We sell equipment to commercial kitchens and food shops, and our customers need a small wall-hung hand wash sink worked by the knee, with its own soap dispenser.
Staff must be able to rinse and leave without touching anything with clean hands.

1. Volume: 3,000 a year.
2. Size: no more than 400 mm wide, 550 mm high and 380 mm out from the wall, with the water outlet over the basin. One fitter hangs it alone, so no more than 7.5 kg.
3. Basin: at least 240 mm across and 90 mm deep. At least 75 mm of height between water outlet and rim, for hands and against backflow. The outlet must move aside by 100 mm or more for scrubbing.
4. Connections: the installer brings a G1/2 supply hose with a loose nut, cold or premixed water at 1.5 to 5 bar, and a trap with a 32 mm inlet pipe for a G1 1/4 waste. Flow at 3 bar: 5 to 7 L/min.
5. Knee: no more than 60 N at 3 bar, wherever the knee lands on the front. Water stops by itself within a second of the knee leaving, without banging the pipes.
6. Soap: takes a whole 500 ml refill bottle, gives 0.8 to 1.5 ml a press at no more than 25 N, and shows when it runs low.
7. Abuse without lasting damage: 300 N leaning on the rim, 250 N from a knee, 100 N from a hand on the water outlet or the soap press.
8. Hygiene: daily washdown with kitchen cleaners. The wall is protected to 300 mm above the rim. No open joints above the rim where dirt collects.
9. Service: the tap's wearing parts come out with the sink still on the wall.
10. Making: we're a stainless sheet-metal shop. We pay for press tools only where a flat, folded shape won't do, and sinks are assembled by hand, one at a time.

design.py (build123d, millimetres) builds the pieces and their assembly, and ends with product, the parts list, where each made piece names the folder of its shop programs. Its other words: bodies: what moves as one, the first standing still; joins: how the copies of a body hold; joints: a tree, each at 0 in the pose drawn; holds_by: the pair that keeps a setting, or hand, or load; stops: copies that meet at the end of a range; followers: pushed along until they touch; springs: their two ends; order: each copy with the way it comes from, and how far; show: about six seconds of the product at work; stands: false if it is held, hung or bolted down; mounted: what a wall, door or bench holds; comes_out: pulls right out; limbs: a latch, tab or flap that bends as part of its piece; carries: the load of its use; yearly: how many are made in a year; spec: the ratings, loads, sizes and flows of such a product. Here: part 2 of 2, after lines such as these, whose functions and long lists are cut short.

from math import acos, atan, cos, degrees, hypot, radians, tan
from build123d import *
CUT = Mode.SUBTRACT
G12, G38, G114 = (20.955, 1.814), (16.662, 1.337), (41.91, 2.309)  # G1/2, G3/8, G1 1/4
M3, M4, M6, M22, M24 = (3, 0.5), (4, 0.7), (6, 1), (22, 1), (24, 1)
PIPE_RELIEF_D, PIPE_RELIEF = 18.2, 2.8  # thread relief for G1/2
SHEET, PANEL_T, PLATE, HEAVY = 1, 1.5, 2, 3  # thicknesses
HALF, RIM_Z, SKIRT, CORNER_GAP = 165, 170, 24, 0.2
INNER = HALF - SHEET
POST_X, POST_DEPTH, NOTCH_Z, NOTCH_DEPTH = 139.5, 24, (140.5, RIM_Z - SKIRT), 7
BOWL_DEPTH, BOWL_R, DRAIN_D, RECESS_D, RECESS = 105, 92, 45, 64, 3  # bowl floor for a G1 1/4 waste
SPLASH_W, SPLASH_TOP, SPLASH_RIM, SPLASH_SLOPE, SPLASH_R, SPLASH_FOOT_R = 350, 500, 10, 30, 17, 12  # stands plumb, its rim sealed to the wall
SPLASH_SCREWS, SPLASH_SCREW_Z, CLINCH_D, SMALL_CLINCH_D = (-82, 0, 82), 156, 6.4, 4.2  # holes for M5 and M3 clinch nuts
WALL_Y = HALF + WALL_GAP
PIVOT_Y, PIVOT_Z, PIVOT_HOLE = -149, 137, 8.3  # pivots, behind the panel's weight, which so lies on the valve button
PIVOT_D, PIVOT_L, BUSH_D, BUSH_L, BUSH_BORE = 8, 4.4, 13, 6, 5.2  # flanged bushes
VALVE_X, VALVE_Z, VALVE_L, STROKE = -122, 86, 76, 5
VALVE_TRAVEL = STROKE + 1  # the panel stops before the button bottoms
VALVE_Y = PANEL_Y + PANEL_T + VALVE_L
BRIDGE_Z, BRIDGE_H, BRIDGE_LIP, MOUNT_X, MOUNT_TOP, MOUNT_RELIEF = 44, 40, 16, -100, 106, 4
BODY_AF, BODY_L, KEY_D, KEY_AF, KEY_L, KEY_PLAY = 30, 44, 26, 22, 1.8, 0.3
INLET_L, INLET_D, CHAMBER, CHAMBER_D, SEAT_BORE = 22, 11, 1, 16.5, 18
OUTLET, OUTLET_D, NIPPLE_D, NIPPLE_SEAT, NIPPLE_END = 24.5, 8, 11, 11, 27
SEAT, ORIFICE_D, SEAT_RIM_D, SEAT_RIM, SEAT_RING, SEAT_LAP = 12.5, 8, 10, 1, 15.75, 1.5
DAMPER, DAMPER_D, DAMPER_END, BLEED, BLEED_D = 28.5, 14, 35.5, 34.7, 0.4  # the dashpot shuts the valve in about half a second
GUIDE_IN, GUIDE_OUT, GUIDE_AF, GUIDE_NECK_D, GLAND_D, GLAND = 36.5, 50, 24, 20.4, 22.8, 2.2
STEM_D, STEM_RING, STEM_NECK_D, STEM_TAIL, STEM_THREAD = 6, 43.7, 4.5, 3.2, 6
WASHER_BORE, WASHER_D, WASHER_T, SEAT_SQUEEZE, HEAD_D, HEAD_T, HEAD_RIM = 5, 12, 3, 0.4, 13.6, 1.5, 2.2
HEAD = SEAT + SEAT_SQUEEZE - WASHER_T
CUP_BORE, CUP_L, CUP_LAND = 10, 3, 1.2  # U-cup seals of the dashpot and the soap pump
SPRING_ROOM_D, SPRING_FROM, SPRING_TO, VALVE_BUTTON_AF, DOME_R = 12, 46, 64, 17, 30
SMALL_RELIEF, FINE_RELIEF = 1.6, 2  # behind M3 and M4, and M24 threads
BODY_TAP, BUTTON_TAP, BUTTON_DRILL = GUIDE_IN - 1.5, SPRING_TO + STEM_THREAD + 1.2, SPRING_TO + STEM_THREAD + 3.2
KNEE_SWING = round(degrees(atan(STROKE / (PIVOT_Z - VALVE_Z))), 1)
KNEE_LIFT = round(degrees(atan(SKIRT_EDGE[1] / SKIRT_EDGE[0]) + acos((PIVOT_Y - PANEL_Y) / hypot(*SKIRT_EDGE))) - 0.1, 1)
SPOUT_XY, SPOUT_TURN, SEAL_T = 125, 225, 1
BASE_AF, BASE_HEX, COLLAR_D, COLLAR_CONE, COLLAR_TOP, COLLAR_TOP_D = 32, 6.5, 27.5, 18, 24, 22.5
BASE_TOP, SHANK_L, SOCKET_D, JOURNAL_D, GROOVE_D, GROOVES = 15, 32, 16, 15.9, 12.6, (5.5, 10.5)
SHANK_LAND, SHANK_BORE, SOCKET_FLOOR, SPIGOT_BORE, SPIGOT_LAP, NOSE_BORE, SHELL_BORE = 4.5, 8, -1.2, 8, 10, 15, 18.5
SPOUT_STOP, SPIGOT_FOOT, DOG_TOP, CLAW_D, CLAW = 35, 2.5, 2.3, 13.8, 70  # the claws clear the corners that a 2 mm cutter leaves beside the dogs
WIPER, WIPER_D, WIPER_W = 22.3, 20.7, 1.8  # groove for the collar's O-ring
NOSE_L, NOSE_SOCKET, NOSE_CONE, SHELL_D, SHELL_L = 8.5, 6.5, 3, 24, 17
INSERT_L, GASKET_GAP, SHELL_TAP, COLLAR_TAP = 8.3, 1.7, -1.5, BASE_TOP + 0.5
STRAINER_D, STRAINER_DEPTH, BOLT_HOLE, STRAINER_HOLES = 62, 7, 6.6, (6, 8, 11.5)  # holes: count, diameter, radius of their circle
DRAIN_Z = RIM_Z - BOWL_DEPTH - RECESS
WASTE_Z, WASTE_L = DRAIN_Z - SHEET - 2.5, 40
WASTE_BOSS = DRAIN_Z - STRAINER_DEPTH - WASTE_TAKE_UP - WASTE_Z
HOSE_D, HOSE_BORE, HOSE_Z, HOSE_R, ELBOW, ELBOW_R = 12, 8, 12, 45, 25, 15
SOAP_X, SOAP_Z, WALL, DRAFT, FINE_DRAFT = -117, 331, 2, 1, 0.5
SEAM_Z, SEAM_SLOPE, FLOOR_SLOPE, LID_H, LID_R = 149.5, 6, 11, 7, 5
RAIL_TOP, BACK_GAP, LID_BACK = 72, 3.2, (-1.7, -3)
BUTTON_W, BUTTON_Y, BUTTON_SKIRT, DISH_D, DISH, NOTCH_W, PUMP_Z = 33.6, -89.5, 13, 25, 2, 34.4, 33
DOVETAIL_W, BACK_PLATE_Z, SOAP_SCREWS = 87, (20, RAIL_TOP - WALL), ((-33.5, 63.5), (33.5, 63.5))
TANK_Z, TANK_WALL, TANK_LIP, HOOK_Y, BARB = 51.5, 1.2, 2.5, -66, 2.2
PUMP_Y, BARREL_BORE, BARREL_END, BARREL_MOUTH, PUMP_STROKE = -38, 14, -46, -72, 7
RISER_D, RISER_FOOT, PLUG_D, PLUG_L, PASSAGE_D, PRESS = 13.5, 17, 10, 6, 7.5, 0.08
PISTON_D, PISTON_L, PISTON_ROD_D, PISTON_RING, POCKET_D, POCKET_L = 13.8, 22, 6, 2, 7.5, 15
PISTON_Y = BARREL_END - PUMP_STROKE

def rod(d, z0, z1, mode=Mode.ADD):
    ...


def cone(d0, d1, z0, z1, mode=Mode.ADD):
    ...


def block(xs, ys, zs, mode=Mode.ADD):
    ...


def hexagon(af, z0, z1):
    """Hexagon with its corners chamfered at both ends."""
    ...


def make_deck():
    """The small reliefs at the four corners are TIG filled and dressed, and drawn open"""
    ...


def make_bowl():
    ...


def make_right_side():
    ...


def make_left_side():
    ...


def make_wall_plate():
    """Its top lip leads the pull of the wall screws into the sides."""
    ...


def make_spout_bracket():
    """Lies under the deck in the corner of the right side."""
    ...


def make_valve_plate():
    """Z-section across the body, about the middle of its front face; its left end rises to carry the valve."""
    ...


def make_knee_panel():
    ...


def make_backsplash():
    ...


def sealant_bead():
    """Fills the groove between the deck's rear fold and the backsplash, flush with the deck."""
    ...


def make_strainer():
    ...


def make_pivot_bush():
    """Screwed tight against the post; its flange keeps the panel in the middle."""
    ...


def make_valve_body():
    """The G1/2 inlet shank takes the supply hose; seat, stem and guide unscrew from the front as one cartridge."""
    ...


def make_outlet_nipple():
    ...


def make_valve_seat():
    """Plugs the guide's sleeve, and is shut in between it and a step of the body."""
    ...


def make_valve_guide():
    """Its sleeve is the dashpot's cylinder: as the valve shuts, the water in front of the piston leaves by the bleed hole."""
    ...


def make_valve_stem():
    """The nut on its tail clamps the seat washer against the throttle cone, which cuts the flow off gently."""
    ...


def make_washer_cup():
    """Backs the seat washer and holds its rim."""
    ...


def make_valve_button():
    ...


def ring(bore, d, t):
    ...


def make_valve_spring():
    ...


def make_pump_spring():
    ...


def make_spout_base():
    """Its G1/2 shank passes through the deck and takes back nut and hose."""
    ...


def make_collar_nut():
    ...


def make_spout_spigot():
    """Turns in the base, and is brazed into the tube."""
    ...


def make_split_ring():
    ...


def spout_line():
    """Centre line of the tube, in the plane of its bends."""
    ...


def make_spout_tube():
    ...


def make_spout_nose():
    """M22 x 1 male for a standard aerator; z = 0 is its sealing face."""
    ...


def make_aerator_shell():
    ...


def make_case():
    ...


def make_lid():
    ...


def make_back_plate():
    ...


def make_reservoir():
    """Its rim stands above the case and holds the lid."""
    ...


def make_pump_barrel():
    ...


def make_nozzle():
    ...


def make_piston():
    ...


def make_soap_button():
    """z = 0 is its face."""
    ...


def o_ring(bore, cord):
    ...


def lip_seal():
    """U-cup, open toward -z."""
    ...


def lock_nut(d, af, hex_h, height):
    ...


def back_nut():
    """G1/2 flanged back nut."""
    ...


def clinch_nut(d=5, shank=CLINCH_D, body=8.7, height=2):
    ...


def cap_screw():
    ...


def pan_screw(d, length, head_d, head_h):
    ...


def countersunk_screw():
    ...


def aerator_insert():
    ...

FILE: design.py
def check_valve():
    """z = 0 is the middle of its flange."""
    with BuildPart() as p:
        rod(PLUG_D - 0.2, -0.65, 0.65)
        cone(3, 6, -7, -0.65)
        cone(1.8, 4.6, -7, 0.65, CUT)
    return p.part

def waste_body():
    """G1 1/4 tail for a 32 mm trap."""
    with BuildPart() as p:
        rod(STRAINER_D, -4, 0)
        rod(DRAIN_D + 7, -12, 0)
        rod(G114[0], -WASTE_L, 0)
        rod(DRAIN_D + 1, -9, 0, CUT)
        rod(33, -WASTE_L, 0, CUT)
        block((-18, 18), (-1.5, 1.5), (-22, -11))
        rod(13, -22, WASTE_BOSS)
        rod(M6[0], -22, 0, CUT)
    return p.part


def waste_nut():
    """Compression nut for the 32 mm inlet pipe of the trap; z = 0 is the end of the tail."""
    with BuildPart() as p:
        rod(49, -5, 11)
        with PolarLocations(24.5, 8):
            block((-1.5, 1.5), (-1.5, 1.5), (-5, 11))
        rod(G114[0], -2.5, 11, CUT)
        rod(32.5, -5, 0, CUT)
    return p.part


HOSE_ENDS = [(Vector(VALVE_X, VALVE_Y - OUTLET, VALVE_Z - NIPPLE_END), G38, 19), (Vector(SPOUT_XY, SPOUT_XY, RIM_Z + SEAL_T - SHANK_L), G12, 24)]


def hose():
    """EPDM hose in a stainless braid, with an elbow at the valve and a swivel nut at each end, drawn as one piece"""
    a, b = (end - Vector(0, 0, GASKET_GAP) for end, _, _ in HOSE_ENDS)
    with BuildPart() as p:
        with BuildLine() as path:
            FilletPolyline(a, (a.X, a.Y, a.Z - ELBOW), (-HOSE_R, a.Y, a.Z - ELBOW), (HOSE_R, a.Y, HOSE_Z), (b.X, a.Y, HOSE_Z), (b.X, b.Y, HOSE_Z), b,
                           radius=[ELBOW_R] + 4 * [HOSE_R])
        with BuildSketch(Plane(a)):
            Circle(HOSE_D / 2)
            Circle(HOSE_BORE / 2, mode=CUT)
        sweep(path=path.wire())
        for end, thread, af in HOSE_ENDS:
            with Locations(end):
                add(hexagon(af, -4.5, 8))
                rod(thread[0], -GASKET_GAP, 8, CUT)
                rod(HOSE_BORE, -4.5, 0, CUT)
    return p.part


# ---- Places
VALVE = Location(Plane.XZ.offset(-VALVE_Y)) * Pos(VALVE_X, VALVE_Z)
BASE = Pos(SPOUT_XY, SPOUT_XY, RIM_Z + SEAL_T)
SPOUT = BASE * Rot(0, 0, SPOUT_TURN)
TIP = spout_line()
NOSE = SPOUT * Location(Plane(TIP @ 1 + (TIP % 1) * (NOSE_L - NOSE_SOCKET), x_dir=(0, 1, 0), z_dir=-(TIP % 1)))
SOAP = Pos(SOAP_X, HALF, SOAP_Z)
PUMP = SOAP * Pos(0, PUMP_Y)
PISTON = SOAP * Pos(0, PISTON_Y, PUMP_Z) * Rot(90, 0, 0)
BUTTON = SOAP * Pos(0, BUTTON_Y, PUMP_Z) * Rot(90, 0, 0)
PIVOTS = [Location((s * POST_X, PIVOT_Y, PIVOT_Z), (0, -s * 90, 0)) for s in (-1, 1)]
SPLASH_FIXINGS = [Location((x, INNER, SPLASH_SCREW_Z), (90, 0, 0)) for x in SPLASH_SCREWS]
SOAP_FIXINGS = [SOAP * Location((x, 0, z), (90, 0, 0)) for x, z in SOAP_SCREWS]

if __name__ == "__main__":
    assembly = Compound(children=[
        Location() * make_deck(),  # Deck-1
        Pos(0, 0, RIM_Z) * make_bowl(),  # Bowl-1
        Location() * make_left_side(),  # Left side-1
        Location() * make_right_side(),  # Right side-1
        Location() * make_wall_plate(),  # Wall plate-1
        Pos(0, VALVE_Y, BRIDGE_Z) * make_valve_plate(),  # Valve plate-1
        Location() * make_spout_bracket(),  # Spout bracket-1
        Location(Plane.XZ.offset(-HALF)) * make_backsplash(),  # Backsplash-1
        Pos(0, HALF, RIM_Z) * sealant_bead(),  # Sealant bead-1
        *[at * clinch_nut() for at in SPLASH_FIXINGS],  # Clinch nut
        *[at * Pos(0, 0, -2 * SHEET) * Rot(180, 0, 0) * pan_screw(5, 6, 9.5, 3.7) for at in SPLASH_FIXINGS],  # Backsplash screw
        Location() * make_knee_panel(),  # Knee panel-1
        *[at * make_pivot_bush() for at in PIVOTS],  # Pivot bush
        *[at * Pos(0, 0, BUSH_L) * cap_screw() for at in PIVOTS],  # Pivot screw
        *[at * Pos(0, 0, -SHEET) * Rot(180, 0, 0) * clinch_nut() for at in PIVOTS],  # Pivot nut
        VALVE * make_valve_body(),  # Valve body-1
        VALVE * Location((0, 0, OUTLET), (90, 0, 0)) * make_outlet_nipple(),  # Outlet nipple-1
        VALVE * make_valve_guide(),  # Valve guide-1
        VALVE * Pos(0, 0, BODY_L - GLAND / 2) * o_ring(20, 1.5),  # Guide O-ring-1
        VALVE * make_valve_seat(),  # Valve seat-1
        VALVE * Pos(0, 0, SEAT_RING) * o_ring(15, 1.5),  # Seat O-ring-1
        VALVE * make_valve_stem(),  # Valve stem-1
        VALVE * Pos(0, 0, STEM_RING) * o_ring(3.5, 1.5),  # Stem O-ring-1
        VALVE * Pos(0, 0, DAMPER + CUP_LAND + CUP_L + 0.2) * Rot(180, 0, 0) * lip_seal(),  # Damper seal-1
        VALVE * Pos(0, 0, HEAD) * ring(WASHER_BORE, WASHER_D, WASHER_T),  # Seat washer-1
        VALVE * make_washer_cup(),  # Washer cup-1
        VALVE * Pos(0, 0, HEAD - HEAD_T) * Rot(180, 0, 0) * lock_nut(3, 5.5, 2.4, 4),  # Stem nut-1
        VALVE * Pos(0, 0, SPRING_FROM) * make_valve_spring(),  # Valve spring-1
        VALVE * make_valve_button(),  # Valve button-1
        VALVE * Pos(0, 0, -PLATE) * Rot(180, 0, 0) * back_nut(),  # Back nut-1
        BASE * make_spout_base(),  # Spout base-1
        BASE * Pos(0, 0, -SEAL_T) * ring(27, BASE_AF, SEAL_T),  # Base seal-1
        BASE * Pos(0, 0, -SEAL_T - SHEET - HEAVY) * Rot(180, 0, 0) * back_nut(),  # Back nut-2
        BASE * make_collar_nut(),  # Collar nut-1
        BASE * Pos(0, 0, WIPER) * o_ring(18, 1.5),  # Collar O-ring-1
        SPOUT * make_spout_spigot(),  # Spout spigot-1
        *[SPOUT * Pos(0, 0, z) * o_ring(12.5, 2) for z in GROOVES],  # Swivel O-ring
        SPOUT * Pos(0, 0, BASE_TOP) * make_split_ring(),  # Split ring-1
        SPOUT * make_spout_tube(),  # Spout tube-1
        NOSE * make_spout_nose(),  # Spout nose-1
        NOSE * Pos(0, 0, -1.85) * ring(15, 20.8, 2),  # Aerator gasket-1
        NOSE * Pos(0, 0, -GASKET_GAP) * aerator_insert(),  # Aerator insert-1
        NOSE * make_aerator_shell(),  # Aerator shell-1
        Location() * hose(),  # Hose-1
        Pos(HOSE_ENDS[0][0]) * Pos(0, 0, -1.85) * ring(8.5, 14.8, 2),  # Valve hose washer-1
        Pos(HOSE_ENDS[1][0]) * Pos(0, 0, -1.85) * ring(11, 18.5, 2),  # Spout hose washer-1
        Pos(0, 0, DRAIN_Z) * make_strainer(),  # Strainer-1
        Pos(0, 0, DRAIN_Z + SHEET - STRAINER_DEPTH) * pan_screw(6, 16, 12, 4.6),  # Waste bolt-1
        Pos(0, 0, WASTE_Z - 0.25) * ring(DRAIN_D + 1, STRAINER_D, 3),  # Waste seal-1
        Pos(0, 0, WASTE_Z) * waste_body(),  # Waste body-1
        Pos(0, 0, WASTE_Z - WASTE_L - 2.75) * ring(32, 39, 3),  # Trap seal-1
        Pos(0, 0, WASTE_Z - WASTE_L) * waste_nut(),  # Trap nut-1
        SOAP * make_back_plate(),  # Back plate-1
        *[at * Pos(0, 0, BACK_GAP - 0.2) * countersunk_screw() for at in SOAP_FIXINGS],  # Back plate screw
        *[at * Pos(0, 0, -SHEET) * Rot(180, 0, 0) * clinch_nut(3, SMALL_CLINCH_D, 6.3, 1.5) for at in SOAP_FIXINGS],  # Back plate nut
        SOAP * make_case(),  # Case-1
        SOAP * make_lid(),  # Lid-1
        SOAP * make_reservoir(),  # Reservoir-1
        PUMP * Pos(0, 0, PUMP_Z) * make_pump_barrel(),  # Pump barrel-1
        *[PUMP * Pos(0, 0, z) * check_valve() for z in (TANK_Z - PLUG_L - 0.5, RISER_FOOT + PLUG_L + 0.5)],  # Check valve

        PUMP * Pos(0, 0, RISER_FOOT) * make_nozzle(),  # Nozzle-1
        PISTON * make_piston(),  # Piston-1
        PISTON * Pos(0, 0, PISTON_RING) * lip_seal(),  # Piston seal-1
        PISTON * Pos(0, 0, -PUMP_STROKE) * make_pump_spring(),  # Pump spring-1
        BUTTON * make_soap_button(),  # Soap button-1
    ])


def made(name, material, finish, **more):
    return {name: {"folder": name.lower().replace(" ", "_"), "material": material, "finish": finish, **more}}


def thread(size, male, start, end):
    start, end = ((0, 0, v) if isinstance(v, (int, float)) else v for v in (start, end))
    return {"male": male, "d": size[0], "pitch": size[1], "from": start, "to": end}


def put(*copies, way=(0, 0, 1), travel=60, **more):
    return {"put": copies, "from": way, "travel": travel, **more}


def route(copy, *moves):
    return {"put": [copy], "path": moves}


def spot(place, z):
    return (place * Pos(0, 0, z)).position


STEEL, SPRING_STEEL, BRASS = "stainless steel 304", "stainless spring steel 301", "brass CW617N"
SATIN, WHITE = "stainless steel", "white plastic"
EPDM = {"material": "rubber EPDM", "finish": "black rubber"}
A2 = {"material": STEEL, "finish": SATIN}
HARD = {"material": "stainless steel 420", "finish": SATIN}  # the hardened grade of clinch nut that is sold for stainless sheet
UP, DOWN, FRONT, BACK, LEFT, RIGHT = (0, 0, 1), (0, 0, -1), (0, -1, 0), (0, 1, 0), (-1, 0, 0), (1, 0, 0)
JET = -NOSE.z_axis.direction

product = {
    "name": "Knee-operated hand wash sink",
    "yearly": 3000,
    "pieces": {
        **made("Deck", STEEL, SATIN), **made("Bowl", STEEL, SATIN), **made("Backsplash", STEEL, SATIN),
        **made("Left side", STEEL, SATIN), **made("Right side", STEEL, SATIN), **made("Knee panel", STEEL, SATIN),
        **made("Wall plate", STEEL, SATIN), **made("Valve plate", STEEL, SATIN), **made("Spout bracket", STEEL, SATIN), **made("Strainer", STEEL, SATIN),
        **made("Pivot bush", BRASS, "brass"), **made("Valve seat", BRASS, "brass"), **made("Washer cup", BRASS, "brass"),
        **made("Valve body", BRASS, "nickel", threads=[thread(G12, True, -KEY_L - PIPE_RELIEF, -INLET_L), thread(M22, False, BODY_L - GLAND, BODY_TAP)]),
        **made("Outlet nipple", BRASS, "nickel", threads=[thread(G38, True, BODY_AF / 2 + 2, NIPPLE_END)]),
        **made("Valve guide", BRASS, "brass", threads=[thread(M22, True, BODY_L - GLAND, GUIDE_IN)]),

        **made("Valve stem", "stainless steel 303", SATIN,
               threads=[thread(M4, True, SPRING_TO + SMALL_RELIEF, SPRING_TO + STEM_THREAD), thread(M3, True, HEAD - SMALL_RELIEF, STEM_TAIL)]),
        **made("Valve button", BRASS, "brass", threads=[thread(M4, False, SPRING_TO, BUTTON_TAP)]),  # fitted with threadlocker
        **made("Valve spring", SPRING_STEEL, SATIN), **made("Pump spring", SPRING_STEEL, SATIN),
        **made("Spout base", BRASS, "chrome", threads=[thread(G12, True, -SHANK_LAND - PIPE_RELIEF, -SHANK_L), thread(M24, True, BASE_HEX + FINE_RELIEF, BASE_TOP - 1)]),
        **made("Collar nut", BRASS, "chrome", threads=[thread(M24, False, BASE_HEX, COLLAR_TAP)]),
        **made("Spout spigot", BRASS, "chrome"), **made("Spout tube", "brass C260", "chrome"),
        **made("Spout nose", BRASS, "chrome", threads=[thread(M22, True, 0, NOSE_L - NOSE_CONE)]),
        **made("Aerator shell", BRASS, "chrome", threads=[thread(M22, False, NOSE_L - NOSE_CONE, SHELL_TAP)]),
        **made("Split ring", "acetal (POM)", WHITE), **made("Piston", "acetal (POM)", WHITE),
        **made("Case", "ABS", WHITE), **made("Lid", "ABS", WHITE), **made("Back plate", "ABS", WHITE),
        **made("Reservoir", "PP", "clear"),  # natural PP is translucent
        **made("Pump barrel", "PP", WHITE), **made("Nozzle", "PP", WHITE),
        **made("Soap button", "acetal (POM)", WHITE),  # its hooks hold the spring's preload for good
        "Clinch nut": {"bought": "CLINCH M5", **HARD}, "Backsplash screw": {"bought": "ISO7045 M5x6", **A2},
        "Sealant bead": {"bought": "sanitary silicone sealant", "material": "silicone", "finish": "clear"},
        "Pivot screw": {"bought": "ISO4762 M5x10", **A2}, "Pivot nut": {"bought": "CLINCH M5", **HARD},
        "Back plate screw": {"bought": "ISO10642 M3x8", **A2}, "Back plate nut": {"bought": "CLINCH M3", **HARD},
        "Waste bolt": {"bought": "ISO7045 M6x16", **A2}, "Stem nut": {"bought": "ISO10511 M3", **A2},
        "Guide O-ring": {"bought": "ORING 20x1.5", **EPDM}, "Seat O-ring": {"bought": "ORING 15x1.5", **EPDM},
        "Stem O-ring": {"bought": "ORING 3.5x1.5", **EPDM}, "Swivel O-ring": {"bought": "ORING 12.5x2", **EPDM},
        "Collar O-ring": {"bought": "ORING 18x1.5", **EPDM},
        **dict.fromkeys(("Piston seal", "Damper seal"), {"bought": "EPDM U-cup piston seal 14 x 10 x 3", **EPDM}),
        "Seat washer": {"bought": "EPDM tap washer 5 x 12 x 3", **EPDM},
        "Base seal": {"bought": "hard fibre washer 27 x 32 x 1", "material": "phenolic laminate", "finish": "black plastic"},
        "Aerator gasket": {"bought": "aerator insert for M22 with EPDM gasket, 6 L/min", **EPDM}, "Waste seal": {"bought": "EPDM waste gasket 46 x 62 x 3, 40 Shore A", **EPDM},
        "Valve hose washer": {"bought": "EPDM washer for G3/8, 8.5 x 14.8 x 2", **EPDM},
        "Spout hose washer": {"bought": "EPDM washer for G1/2, 11 x 18.5 x 2", **EPDM},
        "Back nut": {"bought": "flanged back nut G1/2, brass", "material": BRASS, "finish": "brass", "threads": [thread(G12, False, 0, 8)]},
        "Hose": {"bought": "braided stainless hose DN8, G3/8 elbow to G1/2, 10 bar", **A2, "grams": 110,
                 "threads": [thread(size, False, end + Vector(0, 0, 8), end - Vector(0, 0, GASKET_GAP)) for end, size, _ in HOSE_ENDS]},
        "Aerator insert": {"bought": "aerator insert for M22 with EPDM gasket, 6 L/min", "material": "acetal (POM)", "finish": "grey plastic"},
        "Waste body": {"bought": "basin waste body G1 1/4 with M6 nut", "material": "PP", "finish": WHITE,
                       "threads": [thread(M6, False, WASTE_BOSS, -22), thread(G114, True, -12, -WASTE_L)]},
        "Trap nut": {"bought": "compression nut G1 1/4 for 32 mm pipe", "material": "PP", "finish": WHITE, "threads": [thread(G114, False, -2.5, 11)]},
        "Trap seal": {"bought": "EPDM compression ring 32 x 39 x 3", **EPDM},
        "Check valve": {"bought": "silicone duckbill valve 6 mm, opens at 50 mbar", "material": "silicone", "finish": "clear"},  # a full reservoir presses with 14 mbar
    },
    "bodies": {
        "frame": ["Deck-1"],
        "panel": ["Knee panel-1"],
        "stem": ["Valve stem-1", "Stem O-ring-1", "Damper seal-1", "Seat washer-1", "Washer cup-1", "Stem nut-1", "Valve button-1"],
        "spout": ["Spout tube-1", "Spout spigot-1", "Swivel O-ring-1", "Swivel O-ring-2", "Split ring-1", "Spout nose-1",
                  "Aerator gasket-1", "Aerator insert-1", "Aerator shell-1"],
        "plunger": ["Piston-1", "Piston seal-1", "Soap button-1"],
        "lid": ["Lid-1"],
    },
    "joins": [
        ["Bowl-1", "Deck-1", "weld"],  # TIG butt seam, ground flush
        *[[a, b, "weld"] for a in ("Deck-1", "Wall plate-1", "Valve plate-1") for b in ("Left side-1", "Right side-1")],  # spot welds, and TIG at the ends of the wall plate's lip
        ["Spout bracket-1", "Right side-1", "weld"],  # spot welds in both flanges
        *[[f"Clinch nut-{n}", "Deck-1", "press"] for n in (1, 2, 3)],
        ["Pivot nut-1", "Left side-1", "press"], ["Pivot nut-2", "Right side-1", "press"],
        *[[f"Back plate nut-{n}", "Backsplash-1", "press"] for n in (1, 2)],
        ["Backsplash-1", "Deck-1", "glue"], ["Sealant bead-1", "Deck-1", "glue"],  # the whole lap is bedded in silicone before it is screwed up
        ["Outlet nipple-1", "Valve body-1", "solder"],  # silver brazed by torch
        ["Spout spigot-1", "Spout tube-1", "solder"], ["Spout nose-1", "Spout tube-1", "solder"],  # silver brazed by torch, with the spigot's claws in water to keep them hard
        ["Split ring-1", "Spout spigot-1", "snap"],  # springs into its groove; it is the collar nut round it that keeps it there
        ["Case-1", "Back plate-1", "snap"],  # slides down a dovetail until the plate's tongue catches
        ["Reservoir-1", "Case-1", "rests"],  # stands on ribs, and the button in its notch keeps it from lifting out
        ["Pump barrel-1", "Reservoir-1", "snap"], ["Nozzle-1", "Pump barrel-1", "snap"],  # the plugs' barbs hold them against the pump's pressure, and aim the barrel
        ["Lid-1", "Reservoir-1", "snap"],  # the rim bends in and lets go at about 12 N
        ["Piston-1", "Soap button-1", "press"],  # knurled; the spring keeps it seated
    ],
    "joints": [
        {"name": "knee", "type": "hinge", "on": "frame", "moves": "panel", "at": (0, PIVOT_Y, PIVOT_Z), "axis": RIGHT, "range": [-KNEE_LIFT, KNEE_SWING],
         "holds_by": "hand"},  # its weight lays it on the valve button, and a knee works it
        {"name": "valve", "type": "slide", "on": "frame", "moves": "stem", "at": spot(VALVE, STEM_RING), "axis": BACK, "range": [0, VALVE_TRAVEL]},
        {"name": "swivel", "type": "hinge", "on": "frame", "moves": "spout", "at": spot(BASE, GROOVES[0]), "axis": UP, "range": [-SPOUT_STOP, SPOUT_STOP],
         "holds_by": ["Swivel O-ring-1", "Spout base-1"]},
        {"name": "soap", "type": "slide", "on": "frame", "moves": "plunger", "at": PISTON.position, "axis": BACK, "range": [0, PUMP_STROKE]},
        {"name": "lid", "type": "slide", "on": "frame", "moves": "lid", "at": spot(PUMP, SEAM_Z), "axis": UP, "range": [0, 30], "comes_out": True,
         "holds_by": ["Lid-1", "Reservoir-1"]},
    ],
    "limbs": [{"name": name, "of": "Soap button-1", "box": [(min(s * 14, s * 20), -5, -30), (max(s * 14, s * 20), 5, -BUTTON_SKIRT - 0.1)],
               "at": (BUTTON * Pos(s * (BUTTON_W / 2 - 0.75), 0, -BUTTON_SKIRT)).position, "axis": (0, 0, s), "range": [0, 10]} for name, s in (("left hook", -1), ("right hook", 1))],
    "followers": [{"joint": "valve", "between": ["Valve button-1", "Knee panel-1"], "toward": -1}],
    "stops": [
        {"joint": "knee", "at": -KNEE_LIFT, "between": ["Knee panel-1", "Deck-1"]},
        {"joint": "knee", "at": KNEE_SWING, "between": ["Knee panel-1", "Valve plate-1"]},
        {"joint": "valve", "at": VALVE_TRAVEL, "between": ["Valve button-1", "Valve guide-1"]},
        *[{"joint": "swivel", "at": s * SPOUT_STOP, "between": ["Spout spigot-1", "Spout base-1"]} for s in (-1, 1)],
        {"joint": "soap", "at": 0, "between": ["left hook", "Case-1"]},
        {"joint": "soap", "at": PUMP_STROKE, "between": ["Piston-1", "Pump barrel-1"]},
    ],
    "springs": [
        {"copy": "Valve spring-1", "from": ["frame", spot(VALVE, SPRING_FROM)], "to": ["stem", spot(VALVE, SPRING_TO)]},
        {"copy": "Pump spring-1", "from": ["frame", spot(PISTON, -PUMP_STROKE)], "to": ["plunger", spot(PISTON, POCKET_L)]},
    ],
    "order": [
        {"group": "left", "steps": [put("Left side-1"), put("Pivot nut-1", way=LEFT, travel=10)]},
        put("Wall plate-1"), put("@left", way=LEFT), put("Valve plate-1", way=RIGHT, travel=350),
        {"group": "right", "steps": [put("Right side-1"), put("Pivot nut-2", way=RIGHT, travel=10), put("Spout bracket-1")]}, put("@right", way=RIGHT, travel=100),
        {"group": "top", "steps": [put("Deck-1"), put("Clinch nut-1", "Clinch nut-2", "Clinch nut-3", way=FRONT, travel=10), put("Bowl-1", travel=130)]},
        put("@top", travel=130),
        {"group": "stem", "steps": [put("Valve stem-1"), put("Damper seal-1", way=FRONT), put("Stem O-ring-1", way=FRONT)]},
        {"group": "seat", "steps": [put("Valve seat-1"), put("Seat O-ring-1", way=BACK)]},
        {"group": "cartridge", "steps": [
            put("Valve guide-1"), put("Guide O-ring-1", way=BACK), put("@stem", way=BACK), put("Valve spring-1", way=FRONT), put("Valve button-1", way=FRONT),
            put("@seat", way=BACK), put("Seat washer-1", way=BACK), put("Washer cup-1", way=BACK), put("Stem nut-1", way=BACK)]},
        {"group": "valve", "steps": [put("Valve body-1"), put("Outlet nipple-1", way=DOWN), put("@cartridge", way=FRONT)]},
        put("@valve", way=FRONT, travel=110), route("Back nut-1", (0, INLET_L + 10, 0), (0, 0, -110)),
        route("Knee panel-1", (0, 0, -3), (0, -90, 0)),
        *[route(f"{name}-{n}", (50 * s, 0, 0), (0, 15, 0), (0, 0, -150)) for n, s in ((1, 1), (2, -1)) for name in ("Pivot bush", "Pivot screw")],
        put("Base seal-1"), put("Spout base-1"), put("Back nut-2", way=DOWN),
        {"group": "collar", "steps": [put("Collar nut-1"), put("Collar O-ring-1")]},
        {"group": "spout", "steps": [
            put("Spout tube-1"), put("Spout spigot-1", way=DOWN), put("Spout nose-1", way=JET), put("@collar", way=DOWN),
            put("Split ring-1", way=(1, 1, 0), travel=25, aside={"Collar nut-1": (0, 0, 12), "Collar O-ring-1": (0, 0, 12)}),
            put("Swivel O-ring-2", way=DOWN), put("Swivel O-ring-1", way=DOWN)]},
        put("@spout"),
        {"group": "aerator", "steps": [put("Aerator shell-1"), put("Aerator insert-1", way=-JET), put("Aerator gasket-1", way=-JET)]},
        put("@aerator", way=JET, travel=20),
        {"group": "hose", "steps": [put("Hose-1"), put("Valve hose washer-1", "Spout hose washer-1")]},
        put("@hose", way=DOWN, travel=160),
        put("Strainer-1", travel=120), put("Waste seal-1", way=DOWN), put("Waste body-1", way=DOWN), put("Waste bolt-1", travel=140),
        put("Trap seal-1", way=DOWN), put("Trap nut-1", way=DOWN),
        {"group": "splash", "steps": [put("Backsplash-1"), put("Back plate nut-1", "Back plate nut-2", way=BACK, travel=10)]},
        put("@splash", way=BACK), put("Backsplash screw-1", "Backsplash screw-2", "Backsplash screw-3", way=BACK), put("Sealant bead-1", in_place="poured"),
        put("Back plate-1", way=FRONT), put("Back plate screw-1", "Back plate screw-2", way=FRONT),
        put("Case-1", travel=80),
        {"group": "pump", "steps": [put("Pump barrel-1"), put("Check valve-2", way=DOWN), put("Nozzle-1", way=DOWN), put("Check valve-1"), put("Reservoir-1")]},
        put("@pump", travel=150), put("Pump spring-1", way=FRONT),
        {"group": "plunger", "steps": [put("Piston-1"), put("Piston seal-1", way=BACK), put("Soap button-1", way=FRONT)]},
        put("@plunger", way=FRONT), put("Lid-1"),
    ],
    "show": [
        {"move": {"soap": PUMP_STROKE}, "seconds": 0.6}, {"move": {"soap": 0}, "seconds": 0.6},
        {"move": {"swivel": 35}, "seconds": 1}, {"move": {"swivel": -30}, "seconds": 1.2}, {"move": {"swivel": 0}, "seconds": 0.8},
        {"move": {"knee": KNEE_SWING}, "seconds": 1}, {"move": {"knee": 0}, "seconds": 0.8},
    ],
    "carries": [{"on": ["Deck-1"], "newtons": 300}],
    "stands": False,
    "mounted": ["Wall plate-1", "Backsplash-1"],  # the wall screws, the supply pipe and the trap are the installer's
    "spec": {
        "size": [SPLASH_W, WALL_Y + HALF, SPLASH_TOP],
        "mates": [["Valve body-1", "G1/2"], ["Waste body-1", "G1 1/4"]],
        "loads": [{"joint": "knee", "newtons": 250}, {"joint": "soap", "newtons": 100}, {"in": "Valve body-1", "bar": 5},
                  {"on": "Spout tube-1", "newtons": 100, "way": DOWN, "at": spot(NOSE, NOSE_L)}],
        "work": [{"drive": "knee", "by": "foot", "out": "valve", "travel": STROKE, "newtons": 70}],  # by a knee, against the spring and 5 bar
        "flows": [
            {"of": "water", "bar": 5, "in": spot(VALVE, 2 - INLET_L), "out": spot(NOSE, -GASKET_GAP - INSERT_L - 0.7),
             "open": {"knee": KNEE_SWING}, "shut": {"knee": 0}, "bore": 6},
            {"of": "water", "bar": 0, "in": (0, 0, DRAIN_Z + 5), "out": (0, 0, WASTE_Z - 38), "bore": 6},
            {"of": "soap", "bar": 0, "in": spot(PUMP, TANK_Z + 5), "out": spot(PUMP, RISER_FOOT - 6), "bore": 1.5},
        ],
    },
}
